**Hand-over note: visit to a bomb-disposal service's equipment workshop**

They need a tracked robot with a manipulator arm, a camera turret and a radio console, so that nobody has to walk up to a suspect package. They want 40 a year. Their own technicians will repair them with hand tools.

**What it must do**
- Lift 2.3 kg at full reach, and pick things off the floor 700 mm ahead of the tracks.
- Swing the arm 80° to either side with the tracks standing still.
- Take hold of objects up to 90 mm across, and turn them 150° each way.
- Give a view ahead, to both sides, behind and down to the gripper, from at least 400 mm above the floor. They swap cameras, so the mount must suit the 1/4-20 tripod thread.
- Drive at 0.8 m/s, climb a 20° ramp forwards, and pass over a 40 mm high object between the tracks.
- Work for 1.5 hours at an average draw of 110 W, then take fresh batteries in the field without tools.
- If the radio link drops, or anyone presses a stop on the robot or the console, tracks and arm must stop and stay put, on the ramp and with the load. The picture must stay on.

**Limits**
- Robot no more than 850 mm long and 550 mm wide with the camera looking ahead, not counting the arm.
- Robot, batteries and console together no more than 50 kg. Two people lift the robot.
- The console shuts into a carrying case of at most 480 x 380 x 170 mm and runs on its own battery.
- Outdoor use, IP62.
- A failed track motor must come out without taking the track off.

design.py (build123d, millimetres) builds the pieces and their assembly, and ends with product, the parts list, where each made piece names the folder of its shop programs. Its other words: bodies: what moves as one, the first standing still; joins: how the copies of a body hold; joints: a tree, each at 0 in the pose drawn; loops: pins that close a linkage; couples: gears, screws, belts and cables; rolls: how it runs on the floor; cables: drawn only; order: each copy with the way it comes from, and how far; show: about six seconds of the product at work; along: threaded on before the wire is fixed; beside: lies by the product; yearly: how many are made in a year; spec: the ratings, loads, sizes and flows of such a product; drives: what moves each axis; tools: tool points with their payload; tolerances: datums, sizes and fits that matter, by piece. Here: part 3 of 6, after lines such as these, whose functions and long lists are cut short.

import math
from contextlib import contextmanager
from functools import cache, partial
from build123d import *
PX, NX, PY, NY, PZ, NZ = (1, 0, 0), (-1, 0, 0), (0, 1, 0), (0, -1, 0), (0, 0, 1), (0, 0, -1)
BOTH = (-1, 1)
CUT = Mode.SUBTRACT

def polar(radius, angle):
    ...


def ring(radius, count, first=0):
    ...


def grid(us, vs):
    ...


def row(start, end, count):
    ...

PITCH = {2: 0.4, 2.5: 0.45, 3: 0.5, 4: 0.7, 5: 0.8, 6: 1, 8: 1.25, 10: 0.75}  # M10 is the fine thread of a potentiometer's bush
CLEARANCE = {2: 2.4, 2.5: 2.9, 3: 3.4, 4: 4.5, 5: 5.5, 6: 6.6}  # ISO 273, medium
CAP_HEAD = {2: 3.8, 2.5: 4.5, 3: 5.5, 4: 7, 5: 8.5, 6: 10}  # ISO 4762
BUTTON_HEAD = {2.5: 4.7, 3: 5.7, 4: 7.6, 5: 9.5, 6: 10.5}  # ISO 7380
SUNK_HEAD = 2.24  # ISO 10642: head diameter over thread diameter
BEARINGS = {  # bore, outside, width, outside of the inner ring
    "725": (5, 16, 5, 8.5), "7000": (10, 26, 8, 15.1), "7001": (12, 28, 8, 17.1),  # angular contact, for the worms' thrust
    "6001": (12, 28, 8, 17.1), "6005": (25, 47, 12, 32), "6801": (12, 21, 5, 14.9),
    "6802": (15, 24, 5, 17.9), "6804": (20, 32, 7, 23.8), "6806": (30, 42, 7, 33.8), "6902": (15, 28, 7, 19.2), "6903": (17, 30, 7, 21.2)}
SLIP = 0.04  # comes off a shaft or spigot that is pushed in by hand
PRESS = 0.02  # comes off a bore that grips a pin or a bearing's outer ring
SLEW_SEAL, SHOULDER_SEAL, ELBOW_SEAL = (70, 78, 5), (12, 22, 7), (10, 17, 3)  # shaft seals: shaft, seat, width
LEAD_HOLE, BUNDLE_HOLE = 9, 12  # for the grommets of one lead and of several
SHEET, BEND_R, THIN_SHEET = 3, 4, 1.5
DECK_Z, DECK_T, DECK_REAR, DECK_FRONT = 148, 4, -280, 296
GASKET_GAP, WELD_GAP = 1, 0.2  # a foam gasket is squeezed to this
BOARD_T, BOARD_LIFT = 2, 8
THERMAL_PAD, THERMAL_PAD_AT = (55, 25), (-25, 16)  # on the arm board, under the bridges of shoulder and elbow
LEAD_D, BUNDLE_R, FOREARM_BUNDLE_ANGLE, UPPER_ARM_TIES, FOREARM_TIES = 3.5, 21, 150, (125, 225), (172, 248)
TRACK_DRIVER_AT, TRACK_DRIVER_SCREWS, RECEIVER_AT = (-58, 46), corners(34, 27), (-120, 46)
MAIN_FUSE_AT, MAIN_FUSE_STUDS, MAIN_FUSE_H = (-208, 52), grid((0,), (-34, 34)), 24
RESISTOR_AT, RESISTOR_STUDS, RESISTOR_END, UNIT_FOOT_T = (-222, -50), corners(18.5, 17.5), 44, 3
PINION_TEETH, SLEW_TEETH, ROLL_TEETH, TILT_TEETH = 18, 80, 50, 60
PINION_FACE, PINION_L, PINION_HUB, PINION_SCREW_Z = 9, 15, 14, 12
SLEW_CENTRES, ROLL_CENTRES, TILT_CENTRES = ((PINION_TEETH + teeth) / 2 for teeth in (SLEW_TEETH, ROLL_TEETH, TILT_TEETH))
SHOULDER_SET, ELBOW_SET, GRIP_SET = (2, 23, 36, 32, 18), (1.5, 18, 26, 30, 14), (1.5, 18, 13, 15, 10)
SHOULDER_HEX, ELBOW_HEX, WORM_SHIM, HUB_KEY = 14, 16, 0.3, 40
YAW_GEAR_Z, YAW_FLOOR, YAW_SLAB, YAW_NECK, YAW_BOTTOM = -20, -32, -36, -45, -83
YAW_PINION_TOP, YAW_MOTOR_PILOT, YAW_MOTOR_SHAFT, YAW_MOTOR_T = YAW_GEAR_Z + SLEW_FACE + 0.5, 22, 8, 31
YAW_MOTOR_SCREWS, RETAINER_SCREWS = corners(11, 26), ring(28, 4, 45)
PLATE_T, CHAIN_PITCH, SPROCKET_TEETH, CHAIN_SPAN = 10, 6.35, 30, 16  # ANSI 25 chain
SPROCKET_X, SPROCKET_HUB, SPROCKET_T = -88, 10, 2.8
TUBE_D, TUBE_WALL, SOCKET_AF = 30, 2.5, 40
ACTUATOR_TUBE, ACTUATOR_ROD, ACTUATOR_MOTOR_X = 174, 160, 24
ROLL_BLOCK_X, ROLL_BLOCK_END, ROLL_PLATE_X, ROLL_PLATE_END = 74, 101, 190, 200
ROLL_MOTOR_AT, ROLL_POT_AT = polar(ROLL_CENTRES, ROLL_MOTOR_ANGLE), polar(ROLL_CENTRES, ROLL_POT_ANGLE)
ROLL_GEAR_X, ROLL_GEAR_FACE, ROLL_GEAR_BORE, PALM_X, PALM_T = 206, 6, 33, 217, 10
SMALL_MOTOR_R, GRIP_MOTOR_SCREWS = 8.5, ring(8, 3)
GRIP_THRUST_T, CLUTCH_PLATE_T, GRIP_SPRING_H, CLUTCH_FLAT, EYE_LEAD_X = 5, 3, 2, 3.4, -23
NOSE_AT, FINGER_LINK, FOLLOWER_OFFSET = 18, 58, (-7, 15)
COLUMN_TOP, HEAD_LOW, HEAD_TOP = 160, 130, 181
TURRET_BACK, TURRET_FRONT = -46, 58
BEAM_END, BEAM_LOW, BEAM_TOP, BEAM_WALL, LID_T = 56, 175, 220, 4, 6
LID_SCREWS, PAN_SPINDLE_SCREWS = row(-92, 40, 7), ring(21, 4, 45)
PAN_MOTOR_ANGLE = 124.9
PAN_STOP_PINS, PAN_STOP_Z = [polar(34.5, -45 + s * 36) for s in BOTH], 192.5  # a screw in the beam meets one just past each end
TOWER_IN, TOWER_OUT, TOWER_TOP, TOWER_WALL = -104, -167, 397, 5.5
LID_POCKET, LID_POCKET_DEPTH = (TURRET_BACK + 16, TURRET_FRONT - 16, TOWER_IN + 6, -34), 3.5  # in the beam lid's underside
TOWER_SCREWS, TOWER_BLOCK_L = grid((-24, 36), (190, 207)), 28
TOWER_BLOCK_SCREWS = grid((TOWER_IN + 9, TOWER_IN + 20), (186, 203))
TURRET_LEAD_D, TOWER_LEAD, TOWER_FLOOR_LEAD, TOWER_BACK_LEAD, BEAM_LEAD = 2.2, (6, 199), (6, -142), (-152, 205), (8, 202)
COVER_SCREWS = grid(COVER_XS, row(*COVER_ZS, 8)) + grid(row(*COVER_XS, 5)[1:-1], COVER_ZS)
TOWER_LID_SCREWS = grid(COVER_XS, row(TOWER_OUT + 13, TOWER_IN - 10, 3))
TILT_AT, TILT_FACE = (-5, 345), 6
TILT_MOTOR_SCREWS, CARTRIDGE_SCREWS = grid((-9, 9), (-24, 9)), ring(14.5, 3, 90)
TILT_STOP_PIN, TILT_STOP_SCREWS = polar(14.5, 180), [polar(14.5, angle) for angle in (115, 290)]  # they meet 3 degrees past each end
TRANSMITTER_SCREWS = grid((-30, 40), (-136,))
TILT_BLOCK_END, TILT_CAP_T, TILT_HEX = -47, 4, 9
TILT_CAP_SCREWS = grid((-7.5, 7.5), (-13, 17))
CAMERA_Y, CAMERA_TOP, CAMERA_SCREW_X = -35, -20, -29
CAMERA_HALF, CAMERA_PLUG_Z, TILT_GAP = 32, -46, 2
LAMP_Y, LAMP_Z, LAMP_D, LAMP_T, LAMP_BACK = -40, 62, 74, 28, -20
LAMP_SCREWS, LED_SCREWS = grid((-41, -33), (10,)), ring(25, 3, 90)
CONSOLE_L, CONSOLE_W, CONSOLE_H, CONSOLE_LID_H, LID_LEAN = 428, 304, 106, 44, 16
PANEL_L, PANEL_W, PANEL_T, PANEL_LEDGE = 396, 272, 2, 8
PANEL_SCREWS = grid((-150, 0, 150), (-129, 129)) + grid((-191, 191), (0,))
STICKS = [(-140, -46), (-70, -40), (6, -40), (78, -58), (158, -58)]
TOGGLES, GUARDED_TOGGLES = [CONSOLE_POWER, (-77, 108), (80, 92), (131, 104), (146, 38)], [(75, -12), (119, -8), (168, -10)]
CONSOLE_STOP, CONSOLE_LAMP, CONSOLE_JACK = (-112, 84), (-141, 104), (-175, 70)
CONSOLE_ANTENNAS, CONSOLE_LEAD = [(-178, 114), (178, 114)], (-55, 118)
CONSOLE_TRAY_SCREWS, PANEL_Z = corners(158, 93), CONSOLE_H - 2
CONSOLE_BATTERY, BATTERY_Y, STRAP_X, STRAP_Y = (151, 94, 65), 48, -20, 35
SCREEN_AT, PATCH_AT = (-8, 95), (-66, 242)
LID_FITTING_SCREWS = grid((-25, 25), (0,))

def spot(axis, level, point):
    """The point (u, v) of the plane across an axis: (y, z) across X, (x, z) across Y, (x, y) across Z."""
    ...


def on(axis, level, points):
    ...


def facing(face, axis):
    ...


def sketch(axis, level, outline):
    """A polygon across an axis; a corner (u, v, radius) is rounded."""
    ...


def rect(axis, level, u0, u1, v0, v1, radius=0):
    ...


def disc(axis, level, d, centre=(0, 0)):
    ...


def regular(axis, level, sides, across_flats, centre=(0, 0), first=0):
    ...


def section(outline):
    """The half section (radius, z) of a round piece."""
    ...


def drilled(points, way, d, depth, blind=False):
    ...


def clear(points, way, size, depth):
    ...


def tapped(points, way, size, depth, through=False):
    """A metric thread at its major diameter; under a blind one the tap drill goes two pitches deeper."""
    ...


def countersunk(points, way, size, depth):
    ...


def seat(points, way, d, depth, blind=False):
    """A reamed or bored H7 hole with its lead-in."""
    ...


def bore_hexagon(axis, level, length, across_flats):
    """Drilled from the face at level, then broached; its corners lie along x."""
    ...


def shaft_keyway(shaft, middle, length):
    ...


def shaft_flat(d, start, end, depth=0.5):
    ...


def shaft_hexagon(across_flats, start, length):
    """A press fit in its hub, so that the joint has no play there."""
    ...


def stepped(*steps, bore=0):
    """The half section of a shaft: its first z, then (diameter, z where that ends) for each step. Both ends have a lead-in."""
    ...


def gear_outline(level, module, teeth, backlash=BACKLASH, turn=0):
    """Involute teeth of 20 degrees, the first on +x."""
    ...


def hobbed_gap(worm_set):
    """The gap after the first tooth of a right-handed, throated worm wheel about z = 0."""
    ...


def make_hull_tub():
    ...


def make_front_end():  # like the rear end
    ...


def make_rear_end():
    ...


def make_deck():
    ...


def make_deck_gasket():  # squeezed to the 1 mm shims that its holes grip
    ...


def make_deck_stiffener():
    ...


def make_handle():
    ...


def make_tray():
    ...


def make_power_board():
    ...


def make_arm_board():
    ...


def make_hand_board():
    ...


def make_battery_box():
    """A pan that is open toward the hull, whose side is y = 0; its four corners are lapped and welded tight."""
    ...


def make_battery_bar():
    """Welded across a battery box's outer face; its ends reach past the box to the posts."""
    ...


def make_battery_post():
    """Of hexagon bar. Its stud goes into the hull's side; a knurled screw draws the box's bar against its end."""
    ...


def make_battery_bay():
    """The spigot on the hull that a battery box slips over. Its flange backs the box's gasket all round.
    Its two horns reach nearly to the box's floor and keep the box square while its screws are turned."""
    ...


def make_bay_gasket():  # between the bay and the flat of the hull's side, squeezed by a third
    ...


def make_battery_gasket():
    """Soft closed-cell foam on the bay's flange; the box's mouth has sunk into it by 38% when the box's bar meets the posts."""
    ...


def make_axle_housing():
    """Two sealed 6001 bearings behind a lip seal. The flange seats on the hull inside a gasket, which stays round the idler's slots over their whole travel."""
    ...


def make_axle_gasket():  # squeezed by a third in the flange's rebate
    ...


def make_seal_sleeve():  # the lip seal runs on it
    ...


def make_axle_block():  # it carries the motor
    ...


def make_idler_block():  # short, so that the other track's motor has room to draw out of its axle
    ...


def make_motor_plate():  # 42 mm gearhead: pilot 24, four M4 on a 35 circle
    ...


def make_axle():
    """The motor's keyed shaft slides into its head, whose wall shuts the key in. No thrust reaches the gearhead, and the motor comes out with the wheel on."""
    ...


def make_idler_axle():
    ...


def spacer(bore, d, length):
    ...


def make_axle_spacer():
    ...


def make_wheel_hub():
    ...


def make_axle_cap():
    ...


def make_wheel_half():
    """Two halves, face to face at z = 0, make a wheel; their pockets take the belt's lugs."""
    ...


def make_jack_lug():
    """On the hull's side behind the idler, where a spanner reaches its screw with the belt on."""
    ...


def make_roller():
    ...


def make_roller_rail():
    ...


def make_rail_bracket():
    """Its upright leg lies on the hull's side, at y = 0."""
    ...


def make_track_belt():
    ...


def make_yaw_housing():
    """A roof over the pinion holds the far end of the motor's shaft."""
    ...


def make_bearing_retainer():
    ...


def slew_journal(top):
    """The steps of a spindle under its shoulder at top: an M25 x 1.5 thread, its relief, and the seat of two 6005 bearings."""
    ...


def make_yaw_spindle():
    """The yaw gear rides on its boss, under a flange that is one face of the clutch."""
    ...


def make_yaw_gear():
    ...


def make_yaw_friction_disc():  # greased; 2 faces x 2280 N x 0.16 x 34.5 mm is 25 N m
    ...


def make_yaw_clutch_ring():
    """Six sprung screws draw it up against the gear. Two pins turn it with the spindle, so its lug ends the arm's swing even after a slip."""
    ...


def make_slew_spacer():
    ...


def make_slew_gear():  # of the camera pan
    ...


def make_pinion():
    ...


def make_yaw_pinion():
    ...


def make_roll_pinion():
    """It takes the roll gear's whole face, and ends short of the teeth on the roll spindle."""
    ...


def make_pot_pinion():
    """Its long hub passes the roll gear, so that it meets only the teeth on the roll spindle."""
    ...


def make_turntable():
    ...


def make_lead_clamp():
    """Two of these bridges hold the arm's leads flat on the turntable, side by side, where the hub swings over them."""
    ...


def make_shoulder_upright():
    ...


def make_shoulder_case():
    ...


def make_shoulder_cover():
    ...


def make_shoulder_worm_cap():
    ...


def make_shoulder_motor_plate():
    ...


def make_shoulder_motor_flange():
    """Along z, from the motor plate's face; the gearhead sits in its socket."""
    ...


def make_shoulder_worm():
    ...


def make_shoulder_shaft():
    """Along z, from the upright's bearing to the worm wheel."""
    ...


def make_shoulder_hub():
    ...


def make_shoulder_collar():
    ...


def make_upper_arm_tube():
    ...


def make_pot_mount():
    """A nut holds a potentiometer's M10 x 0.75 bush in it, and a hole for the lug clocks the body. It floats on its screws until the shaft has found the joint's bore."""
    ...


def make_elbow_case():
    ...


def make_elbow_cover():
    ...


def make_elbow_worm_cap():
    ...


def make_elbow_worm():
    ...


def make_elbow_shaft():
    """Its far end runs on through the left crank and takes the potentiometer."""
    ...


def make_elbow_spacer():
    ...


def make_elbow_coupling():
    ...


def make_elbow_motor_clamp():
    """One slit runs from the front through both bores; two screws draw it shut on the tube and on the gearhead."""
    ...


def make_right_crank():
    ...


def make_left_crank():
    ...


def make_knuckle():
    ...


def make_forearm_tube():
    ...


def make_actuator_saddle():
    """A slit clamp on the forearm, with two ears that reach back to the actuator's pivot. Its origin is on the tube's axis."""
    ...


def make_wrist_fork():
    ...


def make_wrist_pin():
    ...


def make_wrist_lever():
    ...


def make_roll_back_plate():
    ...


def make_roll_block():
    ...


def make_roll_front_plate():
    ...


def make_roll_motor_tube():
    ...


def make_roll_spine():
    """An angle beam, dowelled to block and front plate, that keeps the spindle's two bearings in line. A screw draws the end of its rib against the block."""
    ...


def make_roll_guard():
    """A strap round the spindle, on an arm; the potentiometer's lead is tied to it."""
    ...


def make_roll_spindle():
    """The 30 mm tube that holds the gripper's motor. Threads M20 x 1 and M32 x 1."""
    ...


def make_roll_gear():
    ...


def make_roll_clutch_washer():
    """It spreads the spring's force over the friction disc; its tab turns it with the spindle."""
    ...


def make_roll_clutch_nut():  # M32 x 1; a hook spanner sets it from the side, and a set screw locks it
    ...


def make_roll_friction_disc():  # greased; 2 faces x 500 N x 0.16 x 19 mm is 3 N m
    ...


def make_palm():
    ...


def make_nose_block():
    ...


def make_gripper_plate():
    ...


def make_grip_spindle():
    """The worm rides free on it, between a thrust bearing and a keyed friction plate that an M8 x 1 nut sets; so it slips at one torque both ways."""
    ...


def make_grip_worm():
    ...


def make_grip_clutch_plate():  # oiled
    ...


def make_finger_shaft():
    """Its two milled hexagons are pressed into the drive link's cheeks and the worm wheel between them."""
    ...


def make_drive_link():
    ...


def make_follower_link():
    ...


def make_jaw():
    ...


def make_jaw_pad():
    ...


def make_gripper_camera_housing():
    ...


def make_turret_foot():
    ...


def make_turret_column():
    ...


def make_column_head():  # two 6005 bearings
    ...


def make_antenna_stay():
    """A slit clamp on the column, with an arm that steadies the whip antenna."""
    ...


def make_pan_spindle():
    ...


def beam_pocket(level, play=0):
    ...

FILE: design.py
def pan_motor_screws():
    motor = polar(SLEW_CENTRES, PAN_MOTOR_ANGLE)
    return [(motor[0] + x, motor[1] + y) for x, y in ring(SMALL_MOTOR_R, 2, PAN_MOTOR_ANGLE + 90)]


def make_turret_beam():
    floor, motor = BEAM_LOW + BEAM_WALL, polar(SLEW_CENTRES, PAN_MOTOR_ANGLE)
    with BuildPart() as beam:
        extrude(sketch("Z", BEAM_LOW, [(TURRET_BACK, TOWER_IN), (TURRET_FRONT, TOWER_IN), (TURRET_FRONT, BEAM_END, 12), (TURRET_BACK, BEAM_END)]), BEAM_TOP - BEAM_LOW)
        extrude(beam_pocket(floor), BEAM_TOP - floor, mode=CUT)
        drilled([(0, 0, floor)], PZ, SLEW_SEAL[1], BEAM_WALL)
        tapped([(0, BEAM_END, PAN_STOP_Z)], PY, 6, BEAM_WALL, through=True)
        seat(on("Z", BEAM_LOW, [motor]), NZ, 9, BEAM_WALL)
        countersunk(on("Z", floor, pan_motor_screws()), PZ, 3, BEAM_WALL)
        for x, way in ((TURRET_BACK, NX), (TURRET_FRONT, PX)):
            clear(on("X", x, grid(LID_SCREWS, (BEAM_TOP - LID_T / 2,))), way, 2.5, BEAM_WALL)
            clear(on("X", x, TOWER_BLOCK_SCREWS), way, 4, BEAM_WALL)
        drilled([(motor[0], BEAM_END, HEAD_TOP - 0.5 + PINION_SCREW_Z)], PY, 5, BEAM_WALL)  # the way to the pinion's set screw
        drilled(on("Y", BEAM_END, [BEAM_LEAD]), PY, LEAD_HOLE, BEAM_WALL)
    return beam.part


def make_tower_block():
    """It closes the beam's end and carries the tower."""
    back, front = TURRET_BACK + BEAM_WALL + SLIP, TURRET_FRONT - BEAM_WALL - SLIP
    with BuildPart() as block:
        extrude(rect("Y", TOWER_IN, back, front, BEAM_LOW + BEAM_WALL + 0.3, BEAM_TOP - LID_T - 0.3), TOWER_BLOCK_L)
        extrude(rect("Y", TOWER_IN, TOWER_LEAD[0] - 23, TOWER_LEAD[0] + 23, 184, 209, 7), TOWER_BLOCK_L, mode=CUT)
        tapped(on("Y", TOWER_IN, TOWER_SCREWS), NY, 4, 10)
        for x, way in ((back, NX), (front, PX)):
            tapped(on("X", x, TOWER_BLOCK_SCREWS), way, 4, 8)
    return block.part


def make_beam_lid():
    under = BEAM_TOP - LID_T
    with BuildPart() as lid:
        extrude(beam_pocket(under, 0.04), LID_T)
        extrude(rect("Z", under, *LID_POCKET, 7), LID_POCKET_DEPTH, mode=CUT)
        seat([(0, 0, under)], NZ, 20, 2.5)
        countersunk(on("Z", BEAM_TOP, PAN_SPINDLE_SCREWS), PZ, 4, LID_T)
        for x, way in ((TURRET_BACK + BEAM_WALL, NX), (TURRET_FRONT - BEAM_WALL, PX)):
            tapped(on("X", x, grid(LID_SCREWS, (BEAM_TOP - LID_T / 2,))), way, 2.5, 8)
    return lid.part


def tilt_motor_screws():
    return [(TILT_AT[0] + TILT_CENTRES + x, TILT_AT[1] + z) for x, z in TILT_MOTOR_SCREWS]


def make_turret_tower():
    with BuildPart() as tower:
        extrude(rect("Y", TOWER_OUT, TURRET_BACK, TURRET_FRONT, BEAM_LOW, TOWER_TOP - TOWER_WALL), TOWER_IN - TOWER_OUT)
        extrude(rect("Y", TOWER_OUT, TURRET_BACK + TOWER_WALL, TURRET_FRONT - TOWER_WALL, BEAM_LOW + TOWER_WALL, TOWER_TOP + 9, 9), TOWER_IN - TOWER_OUT - BEAM_WALL, mode=CUT)
        tapped(on("Y", TOWER_OUT, [(x, z) for x, z in COVER_SCREWS if z < TOWER_TOP - TOWER_WALL]), NY, 2.5, 7)
        tapped(on("Z", TOWER_TOP - TOWER_WALL, TOWER_LID_SCREWS), PZ, 2.5, 8)
        clear(on("Y", TOWER_IN, TOWER_SCREWS), PY, 4, BEAM_WALL)
        drilled(on("Y", TOWER_IN, [TOWER_LEAD]), PY, BUNDLE_HOLE, BEAM_WALL)
        clear(on("Y", TOWER_IN, tilt_motor_screws()), PY, 3, BEAM_WALL)
        tapped(on("Z", BEAM_LOW, TRANSMITTER_SCREWS), NZ, 3, TOWER_WALL, through=True)
        drilled(on("Z", BEAM_LOW, [TOWER_FLOOR_LEAD]), NZ, 6, TOWER_WALL)
        drilled(on("X", TURRET_BACK, [TOWER_BACK_LEAD]), NX, LEAD_HOLE, TOWER_WALL)
    return tower.part


def make_tower_lid():
    with BuildPart() as lid:
        extrude(rect("Z", TOWER_TOP - TOWER_WALL, TURRET_BACK, TURRET_FRONT, TOWER_OUT, TOWER_IN), TOWER_WALL)
        clear(on("Z", TOWER_TOP, TOWER_LID_SCREWS), PZ, 2.5, TOWER_WALL)
        tapped(on("Y", TOWER_OUT, [(x, z) for x, z in COVER_SCREWS if z > TOWER_TOP - TOWER_WALL]), NY, 2.5, 7)
    return lid.part


def make_tower_cover():
    with BuildPart() as cover:
        extrude(rect("Y", -SHEET, TURRET_BACK, TURRET_FRONT, BEAM_LOW, TOWER_TOP), SHEET)
        clear(on("Y", 0, COVER_SCREWS), PY, 2.5, SHEET)
        drilled(on("Y", 0, [TILT_AT]), PY, 18, SHEET)
        seat([(TILT_AT[0] + TILT_CENTRES, -SHEET, TILT_AT[1])], NY, 10, SHEET)
        countersunk([(TILT_AT[0] + x, -SHEET, TILT_AT[1] + z) for x, z in CARTRIDGE_SCREWS], NY, 3, SHEET)
    return cover.part


def make_tilt_cartridge():  # two 6801 bearings
    with BuildPart() as cartridge:
        revolve(stepped(-22, (36, 0), bore=18), Axis.Z)
        seat([(0, 0, 0)], PZ, 21, 20)
        tapped(on("Z", 0, CARTRIDGE_SCREWS), PZ, 3, 9)
        tapped(on("Z", -22, TILT_STOP_SCREWS), NZ, 3, 7)
    return cartridge.part


def make_tilt_spacer():
    return spacer(12.2, 14.8, 10)


def make_tilt_shaft():
    """Along z, outward from the cover's face."""
    end = TILT_CAP_T - TILT_BLOCK_END - 0.3
    with BuildPart() as shaft:
        revolve(stepped(-39, (12 - SLIP / 2, -SHEET), (14.8, TILT_GAP), (12 - SLIP, end)), Axis.Z)
        shaft_hexagon(TILT_HEX, -TILT_BLOCK_END - 0.5, 5)
        shaft_flat(12, -39, -25, 1)
        tapped([(0, 0, end)], PZ, 5, 13)
    return shaft.part


def make_tilt_gear():
    with BuildPart() as gear:
        extrude(gear_outline(0, 1, TILT_TEETH), TILT_FACE)
        revolve(section([(0, TILT_FACE), (11, TILT_FACE), (11, 12.5), (7.4, 12.5), (7.4, 15), (0, 15)]), Axis.Z)
        seat([(0, 0, 15)], PZ, 12, 15)
        tapped([(11, 0, 9.3)], PX, 4, 11, through=True)
        seat(on("Z", 0, [TILT_STOP_PIN]), NZ, 3 - PRESS, TILT_FACE)
    return gear.part


def tilt_outline(level, heel=()):
    return sketch("Y", level, [*(heel or [(-14, CAMERA_TOP)]), (14, CAMERA_TOP), (14, LAMP_Z - LAMP_D / 2 - 1), (-14, LAMP_Z - LAMP_D / 2 - 1)])


def make_tilt_block():
    with BuildPart() as block:
        extrude(tilt_outline(TILT_BLOCK_END, [(-14, CAMERA_TOP + 6, 4.5), (-39, CAMERA_TOP + 6), (-39, CAMERA_TOP)]), -TILT_GAP - TILT_BLOCK_END)
        seat([(0, -TILT_GAP, 0)], PY, 12, -TILT_GAP - TILT_BLOCK_END)
        tapped(on("Y", TILT_BLOCK_END, TILT_CAP_SCREWS), NY, 3, 8)
        tapped(on("X", -14, LAMP_SCREWS), NX, 3, 8)
        drilled([(CAMERA_SCREW_X, CAMERA_Y, CAMERA_TOP)], NZ, 6.8, 6)  # camera foot 1/4-20
    return block.part


def make_tilt_cap():
    """Its hexagon takes the tilt shaft's torque."""
    with BuildPart() as cap:
        extrude(tilt_outline(-TILT_CAP_T), TILT_CAP_T)
        bore_hexagon("Y", 0, TILT_CAP_T, TILT_HEX)
        clear(on("Y", 0, TILT_CAP_SCREWS), PY, 3, TILT_CAP_T)
    return cap.part


def make_lamp_housing():
    """About the lamp's axis, which is x; the lug under it lies on the tilt block's back."""
    screws = [(y - LAMP_Y, z - LAMP_Z) for y, z in LAMP_SCREWS]
    with BuildPart() as housing:
        with BuildSketch(Plane.YZ) as foot:
            Circle(LAMP_D / 2)
            add(rect("Z", 0, -7, 13, 4 - LAMP_Z, 0, 3))
            fillet([v for v in foot.vertices() if abs(math.hypot(v.X, v.Y) - LAMP_D / 2) < 0.01 and v.Y < -1], 6.5)
        extrude(amount=6)
        extrude(disc("X", 0, LAMP_D), LAMP_T)
        seat([(LAMP_T, 0, 0)], PX, LAMP_D - 5, 4)
        drilled([(LAMP_T, 0, 0)], PX, LAMP_D - 9, LAMP_T - 4)
        clear(on("X", 0, screws), NX, 3, 6)
        clear(on("X", 0, LED_SCREWS), NX, 3, 4)
        drilled([(0, 0, -25)], NX, 6, 4)
    return housing.part


def make_lamp_window():
    with BuildPart() as window:
        extrude(disc("X", 0, LAMP_D - 5.4), 3)
    return window.part


# ---------------------------------------------------------------- Console

def panel_outline(level, inset=0):
    return rect("Z", level, inset - PANEL_L / 2, PANEL_L / 2 - inset, inset - PANEL_W / 2, PANEL_W / 2 - inset, 14 - inset)


def make_console_panel():
    with BuildPart() as panel:
        extrude(panel_outline(-PANEL_T), PANEL_T)
        clear(on("Z", 0, PANEL_SCREWS), PZ, 4, PANEL_T)
        for places, d in ((STICKS, 30.2), (TOGGLES + GUARDED_TOGGLES, 6.2), ([CONSOLE_STOP], 7.2), ([CONSOLE_LAMP], 5.1), ([CONSOLE_JACK], 8.2), (CONSOLE_ANTENNAS, 12.2),
                          ([CONSOLE_LEAD], BUNDLE_HOLE)):
            drilled(on("Z", 0, places), PZ, d, PANEL_T)
    return panel.part


def make_panel_gasket():  # on the case's ledge, squeezed to the bosses round the screws
    with BuildPart() as gasket:
        extrude(panel_outline(0) - panel_outline(0, PANEL_LEDGE), THIN_SHEET)
        extrude([disc("Z", 0, 7.4, at) for at in PANEL_SCREWS], THIN_SHEET, mode=CUT)
    return gasket.part

def make_console_tray():
    with BuildPart() as tray:
        extrude(rect("Z", 0, -170, 170, -105, 105, 12), THIN_SHEET)
        clear(on("Z", 0, CONSOLE_TRAY_SCREWS), NZ, 4, THIN_SHEET)
        extrude(rect("Z", 0, -140, 70, -90, -36, 10), THIN_SHEET, mode=CUT)
        end, side = CONSOLE_BATTERY[0] / 2, CONSOLE_BATTERY[1] / 2  # two straps cross over the battery, through slots at its four sides
        extrude([rect("Z", 0, x, x + 3, STRAP_Y - 12, STRAP_Y + 12, 1.5) for x in (-end - 3, end)], THIN_SHEET, mode=CUT)
        extrude([rect("Z", 0, STRAP_X - 12, STRAP_X + 12, y, y + 3, 1.5) for y in (BATTERY_Y - side - 3, BATTERY_Y + side)], THIN_SHEET, mode=CUT)
    return tray.part


# ---------------------------------------------------------------- Bought parts, drawn simply

def turned(outline, socket=None):
    """A round part; socket is (across flats, z of its floor, depth)."""
    with BuildPart() as part:
        revolve(section(outline), Axis.Z)
        if socket:
            extrude(regular("Z", socket[1], 6, socket[0]), socket[2], mode=CUT)
    return part.part


def make_screw(kind, d, length):
    shank = [(0, -length), (0.39 * d, -length), (d / 2, 0.11 * d - length)]
    if kind == "ISO4762":
        r = CAP_HEAD[d] / 2
        return turned([*shank, (d / 2, 0), (r, 0), (r, 0.9 * d), (r - 0.1 * d, d), (0, d)], (0.8 * d, 0.45 * d, d))
    if kind == "ISO7380":
        r = BUTTON_HEAD[d] / 2
        return turned([*shank, (d / 2, 0), (r, 0), (r, 0.08 * d), (0.9 * r, 0.22 * d), (0.41 * r, 0.55 * d), (0, 0.55 * d)], (0.6 * d, 0.22 * d, d))
    if kind == "ISO10642":
        r = SUNK_HEAD * d / 2
        return turned([*shank, (d / 2, d / 2 - r), (r, 0), (0, 0)], (0.6 * d, -0.44 * d, d))
    if kind == "ISO4017":
        with BuildPart() as bolt:
            add(turned([*shank, (d / 2, 0), (0, 0)]))
            extrude(regular("Z", 0, 6, 1.6 * d), 0.7 * d)
        return bolt.part
    if kind == "ISO4026":
        return turned([*shank, (d / 2, 0), (0, 0)], (0.5 * d, -0.39 * length, length))
    return turned([(0, -length), (0.1 * d, -length), (d / 2, 0.8 * d - length), (d / 2, 0), (0.94 * d, 0), (0.94 * d, 0.45 * d), (0.64 * d, 0.83 * d), (0, 0.83 * d)])


def make_nut(d, across_flats, height):
    with BuildPart() as nut:
        extrude(regular("Z", 0, 6, across_flats) - disc("Z", 0, d), height)
    return nut.part


def make_lock_nut(d, outside, height, face=None):
    """face: the diameter that a 30 degree chamfer leaves on top, so that the nut bears on an inner ring alone (DIN 981)."""
    with BuildPart() as nut:
        extrude(disc("Z", 0, outside) - disc("Z", 0, d), height)
        if face:
            drop = (outside - face) / 2 * math.tan(math.radians(30))
            revolve(section([(face / 2, height), (outside / 2, height - drop), (outside / 2, height)]), Axis.Z, mode=CUT)
        with PolarLocations(outside / 2, 4):
            Box(4, 4, 2 * height, mode=CUT)
    return nut.part


def make_dowel(d, length):
    return turned([(0, 0), (0.4 * d, 0), (d / 2, 0.1 * d), (d / 2, length - 0.1 * d), (0.4 * d, length), (0, length)])


def make_key(width, length):
    with BuildPart() as key:
        extrude(rect("X", 0, -width / 2, width / 2, -length / 2, length / 2, width / 2), width)
    return key.part


def make_bearing_ring(size, inner):
    bore, outside, width, split = BEARINGS[size]

    def balls(gap):
        r, half = split / 2 + gap, 1 + gap
        return [(r, width / 2 - half), (r + 1, width / 2 - half), (r + 1, width / 2 + half), (r, width / 2 + half)] * (size[0] == "7")

    if inner:
        return turned([(bore / 2 + 0.3, 0), (split / 2, 0), *balls(0), (split / 2, width), (bore / 2 + 0.3, width), (bore / 2, width - 0.3), (bore / 2, 0.3)])
    shoulder = split / 2 + 0.3 * (outside - split)
    return turned([(shoulder, 0), (outside / 2 - 0.3, 0), (outside / 2, 0.3), (outside / 2, width - 0.3), (outside / 2 - 0.3, width), (shoulder, width), (shoulder, width - 0.3),
                   (split / 2 + 0.05, width - 0.3), *balls(0.05)[::-1], (split / 2 + 0.05, 0.3), (shoulder, 0.3)])


def make_flanged_bush(bore, d, length, flange_d, flange_t):
    return turned([(bore / 2, -length), (d / 2, -length), (d / 2, 0), (flange_d / 2, 0), (flange_d / 2, flange_t), (bore / 2, flange_t)])


def make_shaft_seal(bore, d, width):
    """Its back is at z = 0; the lip is drawn 0.15 into its shaft."""
    r, outside = bore / 2, d / 2
    return turned([(r + 0.4, 0), (outside + 0.05, 0), (outside + 0.05, width - 0.5), (outside - 0.3, width), (outside - 1, width), (outside - 1, 1), (r + 1.4, 1),
                   (r + 1, width - 0.4), (r + 0.3, width - 0.4), (r - 0.15, width - 1)])


def make_worm_wheel(worm_set, across_flats, holes=(), hub=None):
    module, d, _, teeth, width = worm_set
    with BuildPart() as wheel:
        revolve(rect("Y", 0, 0, module * (teeth / 2 + 1.5), -width / 2, width / 2) - disc("Y", 0, d - 2 * module, ((module * teeth + d) / 2, 0)), Axis.Z)
        with PolarLocations(0, teeth):
            add(hobbed_gap(worm_set), mode=CUT, clean=False)
        if hub:
            Cylinder(*hub)
        extrude(regular("Z", 0, 6, across_flats), 2 * width, both=True, mode=CUT)
        if holes:
            drilled(on("Z", width / 2, holes), PZ, 12, width)
    return wheel.part


def make_gearmotor(pilot, shaft, screws, size, *barrels):
    """Its face is z = 0; barrels are (diameter, length) from there back."""
    outline, z = [(shaft / 2 + 0.05, -5), (shaft / 2 + 0.05, 2), (pilot / 2, 2), (pilot / 2, 0)], 0
    for d, length in barrels:
        outline += [(d / 2 - 0.5, z), (d / 2, z - 0.5), (d / 2, z - length + 0.5), (d / 2 - 0.5, z - length)][int(outline[-1] == (d / 2 - 0.5, z)):]
        z -= length
    with BuildPart() as motor:
        revolve(section([(0, -5), *outline, (0, z)]), Axis.Z)
        if screws:
            drilled(on("Z", 0, screws), PZ, size, 2.4 * size)
    return motor.part


def make_motor_can(start, *barrels):
    outline, z = [(0, -start)], -start
    for d, length in barrels:
        outline += [(d / 2, z), (d / 2, z - length)]
        z -= length
    return turned([*outline, (0, z)])


def make_elbow_gearhead():
    with BuildPart() as head:
        add(make_gearmotor(14, 8, [], 3, (32, 40)))
        extrude(disc("Z", -5, 33) - disc("Z", -5, 31), 1, mode=CUT)  # the seam of its front flange
        extrude([rect("Y", -16, -2, 2, -19, -8, 1.5), disc("Y", -16, 3.5, (0, -23.5))], 1.5, mode=CUT)  # its window and grease plug
    return head.part


def make_elbow_motor_can():
    with BuildPart() as can:
        add(make_motor_can(40, (36, 102)))
        extrude(rect("Y", -18, -4, 4, -128, -124, 1.5), 1.2, mode=CUT)  # its brush cover
    return can.part


def make_shoulder_motor_end():
    with BuildPart() as end:
        add(make_motor_can(158, (47, 5), (38, 4), (16, 4)))
        extrude([disc("Z", -169, 5.5, at) for at in ring(14, 2)], 2)  # the heads of its tie screws
        drilled(on("Z", -167, [*ring(14, 2, 60), *ring(14, 2, 120)]), NZ, 5, 2)
        drilled([(0, 0, -171)], NZ, 8, 1.5)
    return end.part


def make_motor_shaft(d, length, flat=0.5, key=None):
    with BuildPart() as shaft:
        revolve(section([(0, -4.8), (d / 2, -4.8), (d / 2, length - 0.4), (d / 2 - 0.4, length), (0, length)]), Axis.Z)
        if key:
            shaft_keyway(d, *key)
        else:
            shaft_flat(d, 3, min(length, 24), flat)
    return shaft.part


def make_tilt_motor():
    with BuildPart() as motor:
        extrude(rect("Z", -22, -16, 16, -31, 15, 2), 22)
        extrude(disc("Y", -62, 21, (0, -11)), 31)
        drilled([(0, 0, 0)], PZ, 6.1, 5)
        drilled(on("Z", -22, TILT_MOTOR_SCREWS), NZ, 3, 8)
    return motor.part


def make_yaw_motor():
    """Its face is z = 0."""
    with BuildPart() as motor:
        extrude(rect("Z", -YAW_MOTOR_T, -30, 16, -32, 32, 4), YAW_MOTOR_T)
        extrude(disc("Y", 32, 30, (-14, -YAW_MOTOR_T / 2)), 66)
        extrude(disc("Z", 0, YAW_MOTOR_PILOT - SLIP), 2)
        drilled([(0, 0, 2)], PZ, YAW_MOTOR_SHAFT + 0.1, 7)
        clear(on("Z", 0, YAW_MOTOR_SCREWS), PZ, 4, YAW_MOTOR_T)
    return motor.part


def make_yaw_motor_shaft():
    with BuildPart() as shaft:
        revolve(stepped(-4.8, (YAW_MOTOR_SHAFT, -DECK_T - 0.5 - YAW_SLAB)), Axis.Z)
        drilled([(YAW_MOTOR_SHAFT / 2, 0, YAW_PINION_TOP - PINION_SCREW_Z - YAW_SLAB)], PX, 3, YAW_MOTOR_SHAFT)
    return shaft.part


def sprocket_radius():
    return CHAIN_PITCH / 2 / math.sin(math.pi / SPROCKET_TEETH)


def make_sprocket():
    pitch, step = sprocket_radius(), 360 / SPROCKET_TEETH
    tooth = [(pitch - 1.68, -1.6), (pitch - 1.68, 1.6), (pitch, 3.5), (pitch + 1.6, 5), (pitch + 1.6, step - 5), (pitch, step - 3.5)]
    with BuildPart() as sprocket:
        extrude(disc("Z", 0, 24), SPROCKET_HUB)
        extrude(sketch("Z", SPROCKET_HUB, [polar(r, k * step + a) for k in range(SPROCKET_TEETH) for r, a in tooth]), SPROCKET_T)
        drilled([(0, 0, 0)], NZ, 10, SPROCKET_HUB + SPROCKET_T)
        drilled([(12, 0, 6)], PX, 6, 12)
    return sprocket.part


def make_chain():
    pitch, half = sprocket_radius(), CHAIN_SPAN * CHAIN_PITCH / 2
    pins = [(k * CHAIN_PITCH - half, pitch) for k in range(CHAIN_SPAN)]
    pins += [(half + x, y) for x, y in (polar(pitch, 90 - k * 360 / SPROCKET_TEETH) for k in range(SPROCKET_TEETH // 2))]
    pins += [(-x, -y) for x, y in pins]
    with BuildPart() as chain:
        with BuildSketch(Plane.XY.offset(1.6), Plane.XY.offset(-2.7)):
            SlotCenterToCenter(2 * half, 2 * pitch + 3.6)
            SlotCenterToCenter(2 * half, 2 * pitch - 3.6, mode=CUT)
            with Locations(*pins):
                Circle(2.9)
        extrude(amount=1.1)
        with Locations(*pins):
            Cylinder(1.65, 7)
    return chain.part


def make_pot(lug=None):
    with BuildPart() as pot:
        add(turned([(0, 3), (3.05, 3), (3.05, -8), (5, -8), (5, 0), (11, 0), (11, 17.5), (9.5, 19), (0, 19)]))
        if lug:
            extrude(disc("Z", -2, 2, lug), 2)
    return pot.part


def make_pot_shaft():
    with BuildPart() as shaft:
        revolve(section([(0, -22), (2.6, -22), (3, -21.6), (3, 2.8), (0, 2.8)]), Axis.Z)
        shaft_flat(6, -22, -10)
    return shaft.part


def make_actuator_gearbox():
    """From its rear eye at the origin along x."""
    with BuildPart() as gearbox:
        extrude(rect("Y", -15, 11, 44, -11, 14, 2), 30)
        extrude(sketch("Y", -15.7, [(-6.5, -6.5, 6.5), (12, -6.5), (12, 6.5), (-6.5, 6.5, 6.5)]), 31.4)
        extrude(disc("Z", 14, 36, (ACTUATOR_MOTOR_X, 0)), 3)
        drilled([(0, -16, 0)], NY, 6.06, 32)
        drilled([(44, 0, 0)], PX, 20, 6)
        drilled([(ACTUATOR_MOTOR_X, 0, 17)], PZ, 20, 4)
    return gearbox.part


def make_actuator_motor():
    with BuildPart() as motor:
        add(turned([(0, 13), (10, 13), (10, 17), (19, 17), (19, 70), (16, 75), (7, 75), (7, 77), (0, 77)]))
        extrude(rect("Z", 17, -25, 25, -4.5, 4.5, 4.5), 2)  # its flange and the heads of its two screws
        extrude([disc("Z", 19, 4.5, at) for at in ring(22, 2)], 2.5)
    return motor.part


def make_actuator_tube():
    return turned([(6.05, 38), (10, 38), (10, ACTUATOR_TUBE - 16), (12.5, ACTUATOR_TUBE - 14), (12.5, ACTUATOR_TUBE - 2), (10.5, ACTUATOR_TUBE), (6.05, ACTUATOR_TUBE)])


def make_actuator_rod():
    """Its eye is at the origin."""
    with BuildPart() as rod:
        extrude(disc("X", -ACTUATOR_ROD, 12), ACTUATOR_ROD - 22)
        extrude(sketch("Y", -4, [(-23, -4), (-8, -4), (-6, -6), (6, -6, 6), (6, 6, 6), (-6, 6), (-8, 4), (-23, 4)]), 8)
        drilled([(0, -4, 0)], NY, 6.06, 8)
    return rod.part


def make_block(length, width, height, radius=2, holes=(), hole_d=3.4):
    """A boxed unit that stands on z = 0."""
    with BuildPart() as block:
        extrude(rect("Z", 0, -length / 2, length / 2, -width / 2, width / 2, radius), height)
        if holes:
            drilled(on("Z", 0, holes), NZ, hole_d, height)
    return block.part


def make_track_driver():
    with BuildPart() as driver:
        add(make_block(78, 64, 4, 3, TRACK_DRIVER_SCREWS))
        extrude(rect("Z", 4, -28, 28, -32, 32), 8)
        extrude([rect("Z", 12, -28, 28, y - 1, y + 1) for y in row(-31, 31, 9)], 10)
    return driver.part


def make_toggle():
    with BuildPart() as switch:
        extrude(rect("Z", -13, -6.5, 6.5, -4, 4), 10)
        extrude(rect("Z", -18.1, -5, 5, -0.4, 0.4), 5.1)
        revolve(section([(0, -3), (3, -3), (3, 5), (1.35, 5), (1.65, 13.5), (0, 14.8)]), Axis.Z)
    return switch.part


def make_push_button():
    with BuildPart() as switch:
        revolve(section([(0, -14), (4.75, -14), (4.75, -3), (3.5, -3), (3.5, 3), (3, 3), (3, 8), (0, 8)]), Axis.Z)
        extrude(rect("Z", -19.1, -3, 3, -0.3, 0.3), 5.1)
    return switch.part


def make_led():
    with BuildPart() as led:
        revolve(section([(0, 0), (2.9, 0), (2.9, 1), (2.5, 1), (2.5, 6.1), (1.8, 7.9), (0, 8.6)]), Axis.Z)
        extrude([rect("Z", -4, x - 0.25, x + 0.25, -0.25, 0.25) for x in (-1.25, 1.25)], 4)
    return led.part


def make_bulkhead(d, under, *above):
    """A fitting with a threaded neck under z = 0; above are (diameter, z where that ends)."""
    outline, z = [(0, -under), (d / 2, -under), (d / 2, 0)], 0
    for width, end in above:
        outline += [(width / 2, z), (width / 2, end)]
        z = end
    return turned([*outline, (0, z)])


def make_fuse_holder():
    with BuildPart() as holder:
        add(make_bulkhead(12, 16, (24, 3)))
        extrude(rect("Z", 3, -11, 11, -13, 13, 3), 10)
    return holder.part


def make_main_fuse():
    """Under its cover, the fuse and the leads' ring lugs sit on two M5 studs, 30 apart."""
    with BuildPart() as holder:
        add(make_block(24, 80, UNIT_FOOT_T, 5, MAIN_FUSE_STUDS, CLEARANCE[4]))
        extrude(rect("Z", 0, -12, 12, -27, 27, 3), MAIN_FUSE_H)
    return holder.part


def make_brake_resistor():
    with BuildPart() as resistor:
        add(make_block(47.5, 65, UNIT_FOOT_T, 1, RESISTOR_STUDS, CLEARANCE[4]))
        extrude(sketch("Y", -32.5, [(-12.5, 0), (12.5, 0), (12.5, 25, 4), (-12.5, 25, 4)]), 65)
        extrude(disc("Y", -RESISTOR_END, 4, (0, 13)), 2 * RESISTOR_END)  # its two terminals
    return resistor.part


def make_grommet(d, wall, lead=None):
    """For a hole of that diameter, in a wall under z = 0; one for a single lead closes round it."""
    r, bore = d / 2, (lead or d - 4) / 2
    return turned([(bore, -wall - 2), (r, -wall - 2), (r + 1, -wall - 0.5), (r + 1, -wall), (r, -wall), (r, 0), (r + 1.5, 0), (r + 1.5, 2), (bore, 2)])


def make_battery_strap():
    """Round the console's battery and the tray under it."""
    x, top = CONSOLE_BATTERY[0] / 2, THIN_SHEET + CONSOLE_BATTERY[2]
    with BuildPart() as strap:
        extrude(rect("Y", STRAP_Y - 10, -x - 1.5, x + 1.5, -1.5, top + 1.5, 1.5) - rect("Y", STRAP_Y - 10, -x, x, 0, top), 20)
    return strap.part


def make_cross_strap():
    """Over the other strap; the battery hangs in it when the console is carried."""
    def loop(grow):
        front, back = (BATTERY_Y + s * (CONSOLE_BATTERY[1] / 2 + grow) for s in BOTH)
        run = [(front, 0), (STRAP_Y - 22, 0), (STRAP_Y - 10, 1.5), (STRAP_Y + 10, 1.5), (STRAP_Y + 22, 0), (back, 0)]
        return sketch("X", STRAP_X - 10, [(y, -grow - rise) for y, rise in run] + [(y, THIN_SHEET + CONSOLE_BATTERY[2] + grow + rise) for y, rise in run[::-1]])

    with BuildPart() as strap:
        extrude(loop(1.5) - loop(0), 20)
    return strap.part


def make_cable_tie():
    """Round an arm tube and the bundle that lies on its +x side."""
    def loop(grow):
        tube, bundle = TUBE_D / 2 + grow, 5.8 + grow
        slant = math.degrees(math.acos((tube - bundle) / BUNDLE_R))
        heel = [(*polar(tube, s * slant), 0) for s in BOTH]
        toe = [(BUNDLE_R + polar(bundle, s * slant)[0], polar(bundle, s * slant)[1], 0) for s in BOTH]
        return facing(Face(Wire([Edge.make_three_point_arc(heel[0], (-tube, 0, 0), heel[1]), Edge.make_line(heel[1], toe[1]),
                                 Edge.make_three_point_arc(toe[1], (BUNDLE_R + bundle, 0, 0), toe[0]), Edge.make_line(toe[0], heel[0])])), "Z")

    with BuildPart() as tie:
        extrude(loop(1) - loop(0), 3.5)
        extrude(rect("Z", -0.5, BUNDLE_R + 6, BUNDLE_R + 10, -2.5, 2.5), 4.5)
    return tie.part


def make_lead_tie(bore):
    with BuildPart() as tie:
        add(spacer(bore, bore + 2, 2.5))
        extrude(rect("Z", -0.5, bore / 2 + 0.2, bore / 2 + 4.5, -2, 2), 3.5)
    return tie.part


def make_whip():
    with BuildPart() as whip:
        with BuildLine(Plane.XZ) as path:
            Line((0, 30), (0, 120))
            Spline((0, 120), (6, 244), (4, 322), (-7, 416), (-34, 526), (-76, 612), tangents=((0, 1), (-0.55, 1)))
        sweep(disc("Z", 30, 3.5), path.line)
    return whip.part


def make_rod_antenna(length):
    return turned([(0, 0), (5.5, 0), (5.5, 0.55 * length), (3.5, 0.72 * length), (3.2, length - 12), (4, length - 11), (4, length - 2), (2, length), (0, length)])


def make_console_antenna():  # it unscrews, so that the lid shuts
    with BuildPart() as antenna:
        add(make_rod_antenna(285))
        extrude(disc("Z", -8, 6), 8)
    return antenna.part


def make_antenna_socket():
    with BuildPart() as socket:
        add(make_bulkhead(12, 11, (15, 3), (11, 12), (13, 30)))
        drilled([(0, 0, 30)], PZ, 6, 10)
    return socket.part


def make_transmitter():
    knuckle = Pos(TURRET_BACK - 10, -150, -20) * Rot(0, -45, 0)
    with BuildPart() as box:
        extrude(rect("Z", -38, TURRET_BACK, TURRET_FRONT - 8, TOWER_OUT - SHEET, TOWER_IN - 2, 2), 22)
        extrude(disc("X", TURRET_BACK - 10, 9, (-150, -20)), 10)
        add([knuckle * Solid.make_cylinder(6, 14, Plane.XY.offset(-6)), knuckle * Pos(0, 0, 7) * make_rod_antenna(165)])
        clear(on("Z", 0, TRANSMITTER_SCREWS), PZ, 3, 38)
    return box.part


def make_video_switch():
    with BuildPart() as box:
        extrude(rect("Z", -16, TURRET_BACK + 1, TURRET_FRONT + 2, TOWER_OUT - SHEET, TOWER_IN - 2, 2), 16)
        clear(on("Z", 0, TRANSMITTER_SCREWS), PZ, 3, 16)
    return box.part


def make_video_plug():
    with BuildPart() as elbow:
        extrude(disc("X", -14, 11), 14)
        extrude(disc("Z", -22, 7, (-9, 0)), 22)
    return elbow.part


def make_camera():
    """Its foot is at z = 0, and it looks along x."""
    def body(x, inset):
        far, near = CAMERA_HALF - inset, 20 - inset
        quarter = lambda s, t: [(s * far, t * near), (s * near, t * far)][::s * t]
        return sketch("X", x, [(y, z - CAMERA_HALF, 2) for s, t in ((1, 1), (-1, 1), (-1, -1), (1, -1)) for y, z in quarter(s, t)])

    with BuildPart() as camera:
        loft([body(-68, 2), body(-65, 0), body(22, 0), body(32, 5)], ruled=True)
        drilled([(32, 0, -CAMERA_HALF)], PX, 38, 3)
        extrude(disc("X", -74, 10, (0, CAMERA_PLUG_Z)), 6)
        extrude([rect("X", -70, y - 4, y + 4, z - 2, z + 2, 1.5) for y, z in grid((-16, -4), (-22, -33))], 2)  # buttons
        extrude(body(-56, -1) - body(-56, 0.6), 0.8, mode=CUT)  # the seam of its back cap
        drilled([(CAMERA_SCREW_X, 0, 0)], PZ, 6.35, 9)
    return camera.part


def make_led_module():
    with BuildPart() as module:
        extrude(disc("X", 0, 62), 8)
        extrude([disc("X", 8, 12, at) for at in ring(21, 6) + [(0, 0)]], 8)
        drilled(on("X", 0, LED_SCREWS), NX, 3, 7)
    return module.part


def make_case():
    x, y, rim, ledge = CONSOLE_L / 2, CONSOLE_W / 2, CONSOLE_H - 14, PANEL_Z - PANEL_T - GASKET_GAP
    with BuildPart() as case:
        extrude(rect("Z", 0, 12 - x, x - 12, 12 - y, y - 12, 20), rim)
        fillet(case.edges().group_by(Axis.Z)[0], 8)
        extrude(rect("Z", rim, -x, x, -y, y, 28), CONSOLE_H - rim)
        for s in BOTH:
            extrude([sketch("X", s * rib - 2.5, [(14 - y, 28), (3 - y, 40), (-y, rim), (14 - y, rim)]) for rib in (114, 158)], 5)
            extrude([sketch("X", s * rib - 3, [(14 - y, 6), (4 - y, 14), (4 - y, 30), (-y - 6, 56), (-y - 6, 70, 6), (14 - y, 74)]) for rib in (58, 78, 96)], 6)
            extrude([rect("X", s * rib - 3, 9 - y, y - 9, 0, rim, 8) for rib in (104, 166)], 6)
            extrude([rect("X", s * 100 + u, y - 1, y + 12, CONSOLE_H - 12, CONSOLE_H + 6, 5) for u in (-40, 20)], 20)  # hinge knuckles
            extrude(disc("X", s * 89 - 13, 10, (1 - y, 62)), 26)  # the handle's pivot
        extrude(rect("Y", -y, -58, 58, rim - 16, rim), 14)
        extrude(rect("Y", -y, -55, 55, rim - 8, rim + 10, 2), 1, mode=CUT)  # the name plate's recess
        extrude(disc("Y", 4 - y, 28, (0, 52)), 10)  # the pressure valve
        extrude(disc("Y", 2 - y, 18, (0, 52)), 2)
        extrude(rect("Z", 5, -PANEL_L / 2 - 0.5, PANEL_L / 2 + 0.5, -PANEL_W / 2 - 0.5, PANEL_W / 2 + 0.5, 14), CONSOLE_H, mode=CUT)
        extrude(panel_outline(ledge - 4, -1) - panel_outline(ledge - 4, PANEL_LEDGE), 4)
        extrude([rect("Z", ledge - 13, u - 9, u + 9, v - 9, v + 9) for u, v in PANEL_SCREWS], 13)
        extrude([disc("Z", ledge, 7, at) for at in PANEL_SCREWS], GASKET_GAP)
        extrude([disc("Z", 5, 12, at) for at in CONSOLE_TRAY_SCREWS], 8)
        drilled(on("Z", PANEL_Z - PANEL_T, PANEL_SCREWS), PZ, 4, 10)
        drilled(on("Z", 13, CONSOLE_TRAY_SCREWS), PZ, 4, 9)
    return case.part


def make_case_handle():
    y = -CONSOLE_W / 2
    with BuildPart() as handle:
        extrude(sketch("Y", y - 9, [(-75, 68), (-75, 10, 16), (75, 10, 16), (75, 68), (61, 68), (61, 24, 6), (-61, 24, 6), (-61, 68)]), 12)
    return handle.part


def make_case_grip():
    y = -CONSOLE_W / 2
    with BuildPart() as grip:
        extrude(rect("X", -53, y - 14, y + 8, 5, 29, 8) - rect("X", -53, y - 9, y + 3, 10, 24), 106)
        extrude([rect("X", x, y - 15, y + 9, 4, 30) - rect("X", x, y - 13, y + 7, 6, 28, 7) for x in row(-33, 31, 7)], 2, mode=CUT)
    return grip.part


def make_padlock_plate():
    with BuildPart() as plate:
        extrude(sketch("Y", -1, [(-11, 0), (11, 0), (7, 12, 2), (-7, 12, 2)]), 1)
        drilled([(0, 0, 6)], PY, 7, 1)
    return plate.part


def make_switch_guard():
    """A wire hoop behind a toggle, on a plate under its nut."""
    with BuildPart() as guard:
        extrude(rect("Z", 0, -8, 8, -6, 10, 2), SHEET - PANEL_T)
        extrude(sketch("Y", 7.5, [(-7, 0), (-7, 22, 4), (7, 22, 4), (7, 0), (5, 0), (5, 20, 2), (-5, 20, 2), (-5, 0)]), 2)
        drilled([(0, 0, 0)], NZ, 6.2, SHEET - PANEL_T)
    return guard.part


def make_case_lid():
    """Standing on its hinge edge, open toward -y."""
    x, top = CONSOLE_L / 2, CONSOLE_W
    with BuildPart() as lid:
        extrude(rect("Y", 0, 12 - x, x - 12, 12, top - 12, 20), CONSOLE_LID_H)
        fillet(lid.edges().group_by(Axis.Y)[-1], 8)
        extrude(rect("Y", 0, -x, x, 0, top, 28), 12)
        extrude(rect("Y", 0, 16 - x, x - 16, 16, top - 16, 16), CONSOLE_LID_H - 4, mode=CUT)
        extrude(rect("Y", 0, 5 - x, x - 5, 5, top - 5, 23) - rect("Y", 0, 10 - x, x - 10, 10, top - 10, 18), 4, mode=CUT)
        for s in BOTH:
            extrude(rect("X", s * 100 - 20, -5, 7, -9, 3, 5), 40)  # hinge knuckle
            extrude(rect("Y", 2, s * 133 - 15, s * 133 + 15, top, top + 24), 16)
            extrude(rect("Y", -4, s * 133 - 19, s * 133 + 19, top + 22, top + 29, 2), 24)
            extrude(sketch("Y", 3, [(s * 152, top), (s * 186, top), (s * 172, top + 15), (s * 156, top + 15)]), 8)
            extrude(sketch("Y", 3, [(s * 96, top), (s * 114, top), (s * 112, top + 14)]), 8)
        for u, v in [(0, 228), *grid((-152, 152), (40, 262))]:
            extrude([rect("Y", CONSOLE_LID_H - 8, u - a, u + a, v - b, v + b) for a, b in ((11, 1.5), (1.5, 11))], 5)
        clear([(u + du, CONSOLE_LID_H, v) for u, v in (SCREEN_AT, PATCH_AT) for du, _ in LID_FITTING_SCREWS], PY, 4, 4)
    return lid.part


def lid_fitting(width, height, depth):
    with BuildPart() as fitting:
        extrude(rect("Y", -depth, -width / 2, width / 2, -height / 2, height / 2, 4), depth)
        drilled(on("Y", 0, LID_FITTING_SCREWS), PY, 4, 7.5)  # brass inserts
    return fitting.part


def make_patch_antenna():
    with BuildPart() as patch:
        add(lid_fitting(78, 64, 9))
        extrude(disc("Y", -10.5, 7), 1.5)  # the head of its feed pin
    return patch.part


def make_monitor():
    with BuildPart() as monitor:
        add(lid_fitting(146, 112, 26))
        extrude(rect("Y", -26, -56, 52, -36, 48), 2, mode=CUT)
        extrude([rect("Y", -27, x - 2.5, x + 2.5, -50, -42, 2) for x in row(6, 36, 4)], 1)
        extrude(disc("Y", -29, 9, (50, -46)), 3)
    return monitor.part


def make_monitor_glass():
    with BuildPart() as glass:
        extrude(rect("Y", -25, -56, 52, -36, 48), 1)
    return glass.part


# ---------------------------------------------------------------- The list of pieces

ALU, ALU_SHEET, HARD_ALU, STEEL, STAINLESS, BRONZE = "aluminium 6061-T6", "aluminium 5052-H32", "aluminium 7075-T6", "steel C45", "stainless steel 303", "phosphor bronze"
RED, BLACK, BRIGHT, COATED = "#b5203a anodised aluminium", "#18181a anodised aluminium", "aluminium", "#1d1d1f paint"
PLASTIC, DARK_STEEL, ZINC_FLAKE, RUBBER, RED_WIRE = "#1a1a1b plastic", "blackened steel", "#232427 zinc flake paint", "black rubber", "red plastic"
SHAPES, PIECES = {}, {}


def made(material, finish, *makers, **words):
    for maker in makers:
        folder = maker.__name__[len("make_"):]
        name = folder.replace("_", " ").capitalize()
        SHAPES[name], PIECES[name] = maker, {"folder": folder, "material": material, "finish": finish, **words}


def bought(name, what, maker, *sizes, **words):
    SHAPES.setdefault(name, partial(maker, *sizes))
    PIECES.setdefault(name, {"bought": what, **words})
    return name


def thread(male, d, start, end, pitch=None):
    return {"male": male, "d": d, "pitch": pitch or PITCH[d], "from": list(start), "to": list(end)}


def tapped_in(axis, level, points, d, depth):
    return [thread(False, d, spot(axis, level, point), spot(axis, level + depth, point)) for point in points]


def slew_thread(top):
    start, (d, end), *_ = slew_journal(top)
    return [thread(True, d, (0, 0, start), (0, 0, end), 1.5)]


made(ALU_SHEET, COATED, make_hull_tub, make_front_end, make_rear_end, make_deck, make_battery_box, make_battery_bar, make_rail_bracket, make_console_panel)
made(ALU_SHEET, BRIGHT, make_tray, make_console_tray, make_bearing_retainer, make_shoulder_cover)
made("foam", "black foam", make_deck_gasket, make_battery_gasket, make_panel_gasket)
made("rubber EPDM", RUBBER, make_jaw_pad)
made("FR4", "green", make_power_board, make_arm_board, make_hand_board)
made("PA6", PLASTIC, make_wheel_half)
made("acetal (POM)", PLASTIC, make_roller, make_battery_bay)
made("acrylic", "clear", make_lamp_window)
made("phenolic laminate", "#6b4423 plastic", make_roll_friction_disc)
made(ALU, BLACK, make_handle, make_axle_housing, make_wheel_hub, make_axle_cap, make_roller_rail, make_upper_arm_tube, make_forearm_tube, make_roll_motor_tube, make_jaw, make_lamp_housing,
     make_lead_clamp)
made(ALU, BRIGHT, make_deck_stiffener, make_axle_block, make_motor_plate, make_jack_lug, make_axle_spacer, make_yaw_housing, make_slew_spacer, make_turntable, make_shoulder_upright,
     make_shoulder_case, make_shoulder_worm_cap, make_shoulder_hub, make_elbow_spacer, make_roll_block, make_tilt_cartridge, make_tilt_spacer)
made(ALU, RED, make_shoulder_motor_plate, make_shoulder_motor_flange, make_shoulder_collar, make_elbow_case, make_elbow_cover, make_elbow_worm_cap, make_elbow_motor_clamp, make_right_crank, make_left_crank,
     make_knuckle, make_actuator_saddle, make_wrist_fork, make_wrist_lever, make_roll_back_plate, make_roll_spine, make_roll_guard, make_palm, make_nose_block,
     make_gripper_plate, make_drive_link, make_follower_link, make_gripper_camera_housing, make_turret_foot, make_turret_column, make_column_head, make_antenna_stay,
     make_turret_beam, make_tower_block, make_beam_lid, make_turret_tower, make_tower_lid, make_tower_cover, make_tilt_block, make_tilt_cap, make_pot_mount)
made(ALU, RED, make_roll_front_plate, threads=[thread(False, 10, (ROLL_PLATE_X, *ROLL_POT_AT), (ROLL_PLATE_END, *ROLL_POT_AT), 0.75)])
made(HARD_ALU, BRIGHT, make_yaw_spindle, threads=slew_thread(YAW_FLOOR))
made(HARD_ALU, BRIGHT, make_pan_spindle, threads=slew_thread(HEAD_TOP))
made(HARD_ALU, BLACK, make_roll_spindle, threads=[thread(True, 20, (0, 0, ROLL_BLOCK_X + 9), (0, 0, ROLL_BLOCK_X + 15), 1), thread(True, 32, (0, 0, ROLL_PLATE_END), (0, 0, ROLL_GEAR_X - 2), 1)])
made(STAINLESS, "stainless steel", make_elbow_coupling, make_wrist_pin, make_finger_shaft, make_tilt_shaft, make_pot_pinion)
made("stainless steel 420", "stainless steel", make_axle, make_pinion, make_yaw_pinion, make_roll_pinion, make_roll_gear)  # from quenched and tempered bar
made("alloy steel 42CrMo4", DARK_STEEL, make_shoulder_shaft)  # from quenched and tempered bar
made(STAINLESS, "stainless steel", make_battery_post, threads=[thread(True, 4, (0, 0, 0), (0, 0, -7))])
made(STAINLESS, "stainless steel", make_roll_clutch_nut, threads=[thread(False, 32, (0, 0, 4), (0, 0, 0), 1)])
made(STAINLESS, "stainless steel", make_grip_spindle, threads=[thread(True, 8, (0, 0, NOSE_AT), (0, 0, GRIP_SET[2] / 2 + CLUTCH_PLATE_T + 1.4), 1)])
made(STEEL, DARK_STEEL, make_shoulder_worm, make_elbow_worm, make_grip_worm, make_elbow_shaft)

made(HARD_ALU, BRIGHT, make_slew_gear, make_tilt_gear)
made(BRONZE, "bronze", make_grip_clutch_plate)
made(HARD_ALU, BRIGHT, make_yaw_gear, make_yaw_clutch_ring)
made("phenolic laminate", "#6b4423 plastic", make_yaw_friction_disc)
made("stainless steel 304", "stainless steel", make_roll_clutch_washer)
made("stainless steel 420", "stainless steel", make_idler_axle, make_seal_sleeve)  # from quenched and tempered bar
made(ALU, BRIGHT, make_idler_block)
made("foam", "black foam", make_axle_gasket, make_bay_gasket)

bought("Track belt", "chevron-top conveyor belt 102 wide with 32 drive lugs, laced with a hinge pin", make_track_belt, material="rubber", finish="#2b2b2b rubber",
       inside="#b9683f rubber", grams=820)
bought("Roller screw", "shoulder screw 6 x 10 M5, low head, thread lock", turned, [(0, -8), (2.5, -8), (2.5, 0), (3, 0), (3, 10), (5, 10), (5, 12.5), (4.4, 13.2), (0, 13.2)], (3, 11, 3),
       material="stainless steel", finish="stainless steel", threads=[thread(True, 5, (0, 0, 0), (0, 0, -8))])
bought("Clinch nut", "CLINCH M4", turned, [(2, -0.9), (2.7, -0.9), (2.7, 0), (3.95, 0), (3.95, 2), (2, 2)])
bought("Handle nut", "CLINCH M5", turned, [(2.5, -0.9), (3.2, -0.9), (3.2, 0), (4.35, 0), (4.35, 2), (2.5, 2)])
bought("Tray standoff", "STANDOFF M4x10", spacer, 4, 7.1, 10)
bought("Board standoff", "STANDOFF M3x8", spacer, 3, 4.2, BOARD_LIFT)
bought("Thermal pad", "soft self-adhesive thermal pad {} x {} x 7.5, 3 W/mK".format(*THERMAL_PAD), make_block, *THERMAL_PAD, BOARD_LIFT - THIN_SHEET,
       material="silicone", finish="#8a9099 rubber", grams=31)  # drawn as squeezed
bought("Tilt sensor", "two-axis tilt sensor, surface mounted", make_block, 10, 10, 3, 1, material="plastic", finish=PLASTIC, grams=1)
bought("Floor stud", "STUD M4x10", turned, [(0, 0), (2, 0), (2, 9.5), (1.55, 10), (0, 10)])
bought("Stud nut", "ISO4032 M4", make_nut, 4, 7, 3.2)
bought("Battery screw", "knurled thumb screw M5 x 12, head 20", turned, [(0, -12), (2, -12), (2.5, -11.5), (2.5, 0), (5, 0), (5, 4), (10, 4), (10, 10), (0, 10)],
       material="brass", finish="chrome", threads=[thread(True, 5, (0, 0, 0), (0, 0, -12))])
bought("Jack nut", "ISO4032 M5", make_nut, 5, 8, 4.7)
for name, bore, d in (("Shoulder", 22, 28), ("Elbow", 20, 26)):  # its thickness is chosen to take the worm's end play out
    bought(f"{name} worm shim", f"shim ring DIN 988 {bore} x {d} x {WORM_SHIM}", spacer, bore, d - 0.1, WORM_SHIM, material="steel", finish="steel")
bought("Sealing washer", "bonded sealing washer M4, 4.1 x 8 x 1", spacer, 4.1, 8, 1, material="stainless steel", finish="stainless steel")
bought("Deck shim", "ISO7089 M5", spacer, 5.3, 10, 1)
bought("Shaft washer", "washer DIN 9021 M5", spacer, 5.3, 15, 1.2, material="stainless steel", finish="stainless steel")
bought("Wheel washer", "washer 5.3 x 22 x 2", spacer, 5.3, 22, 2, material="stainless steel", finish="stainless steel")
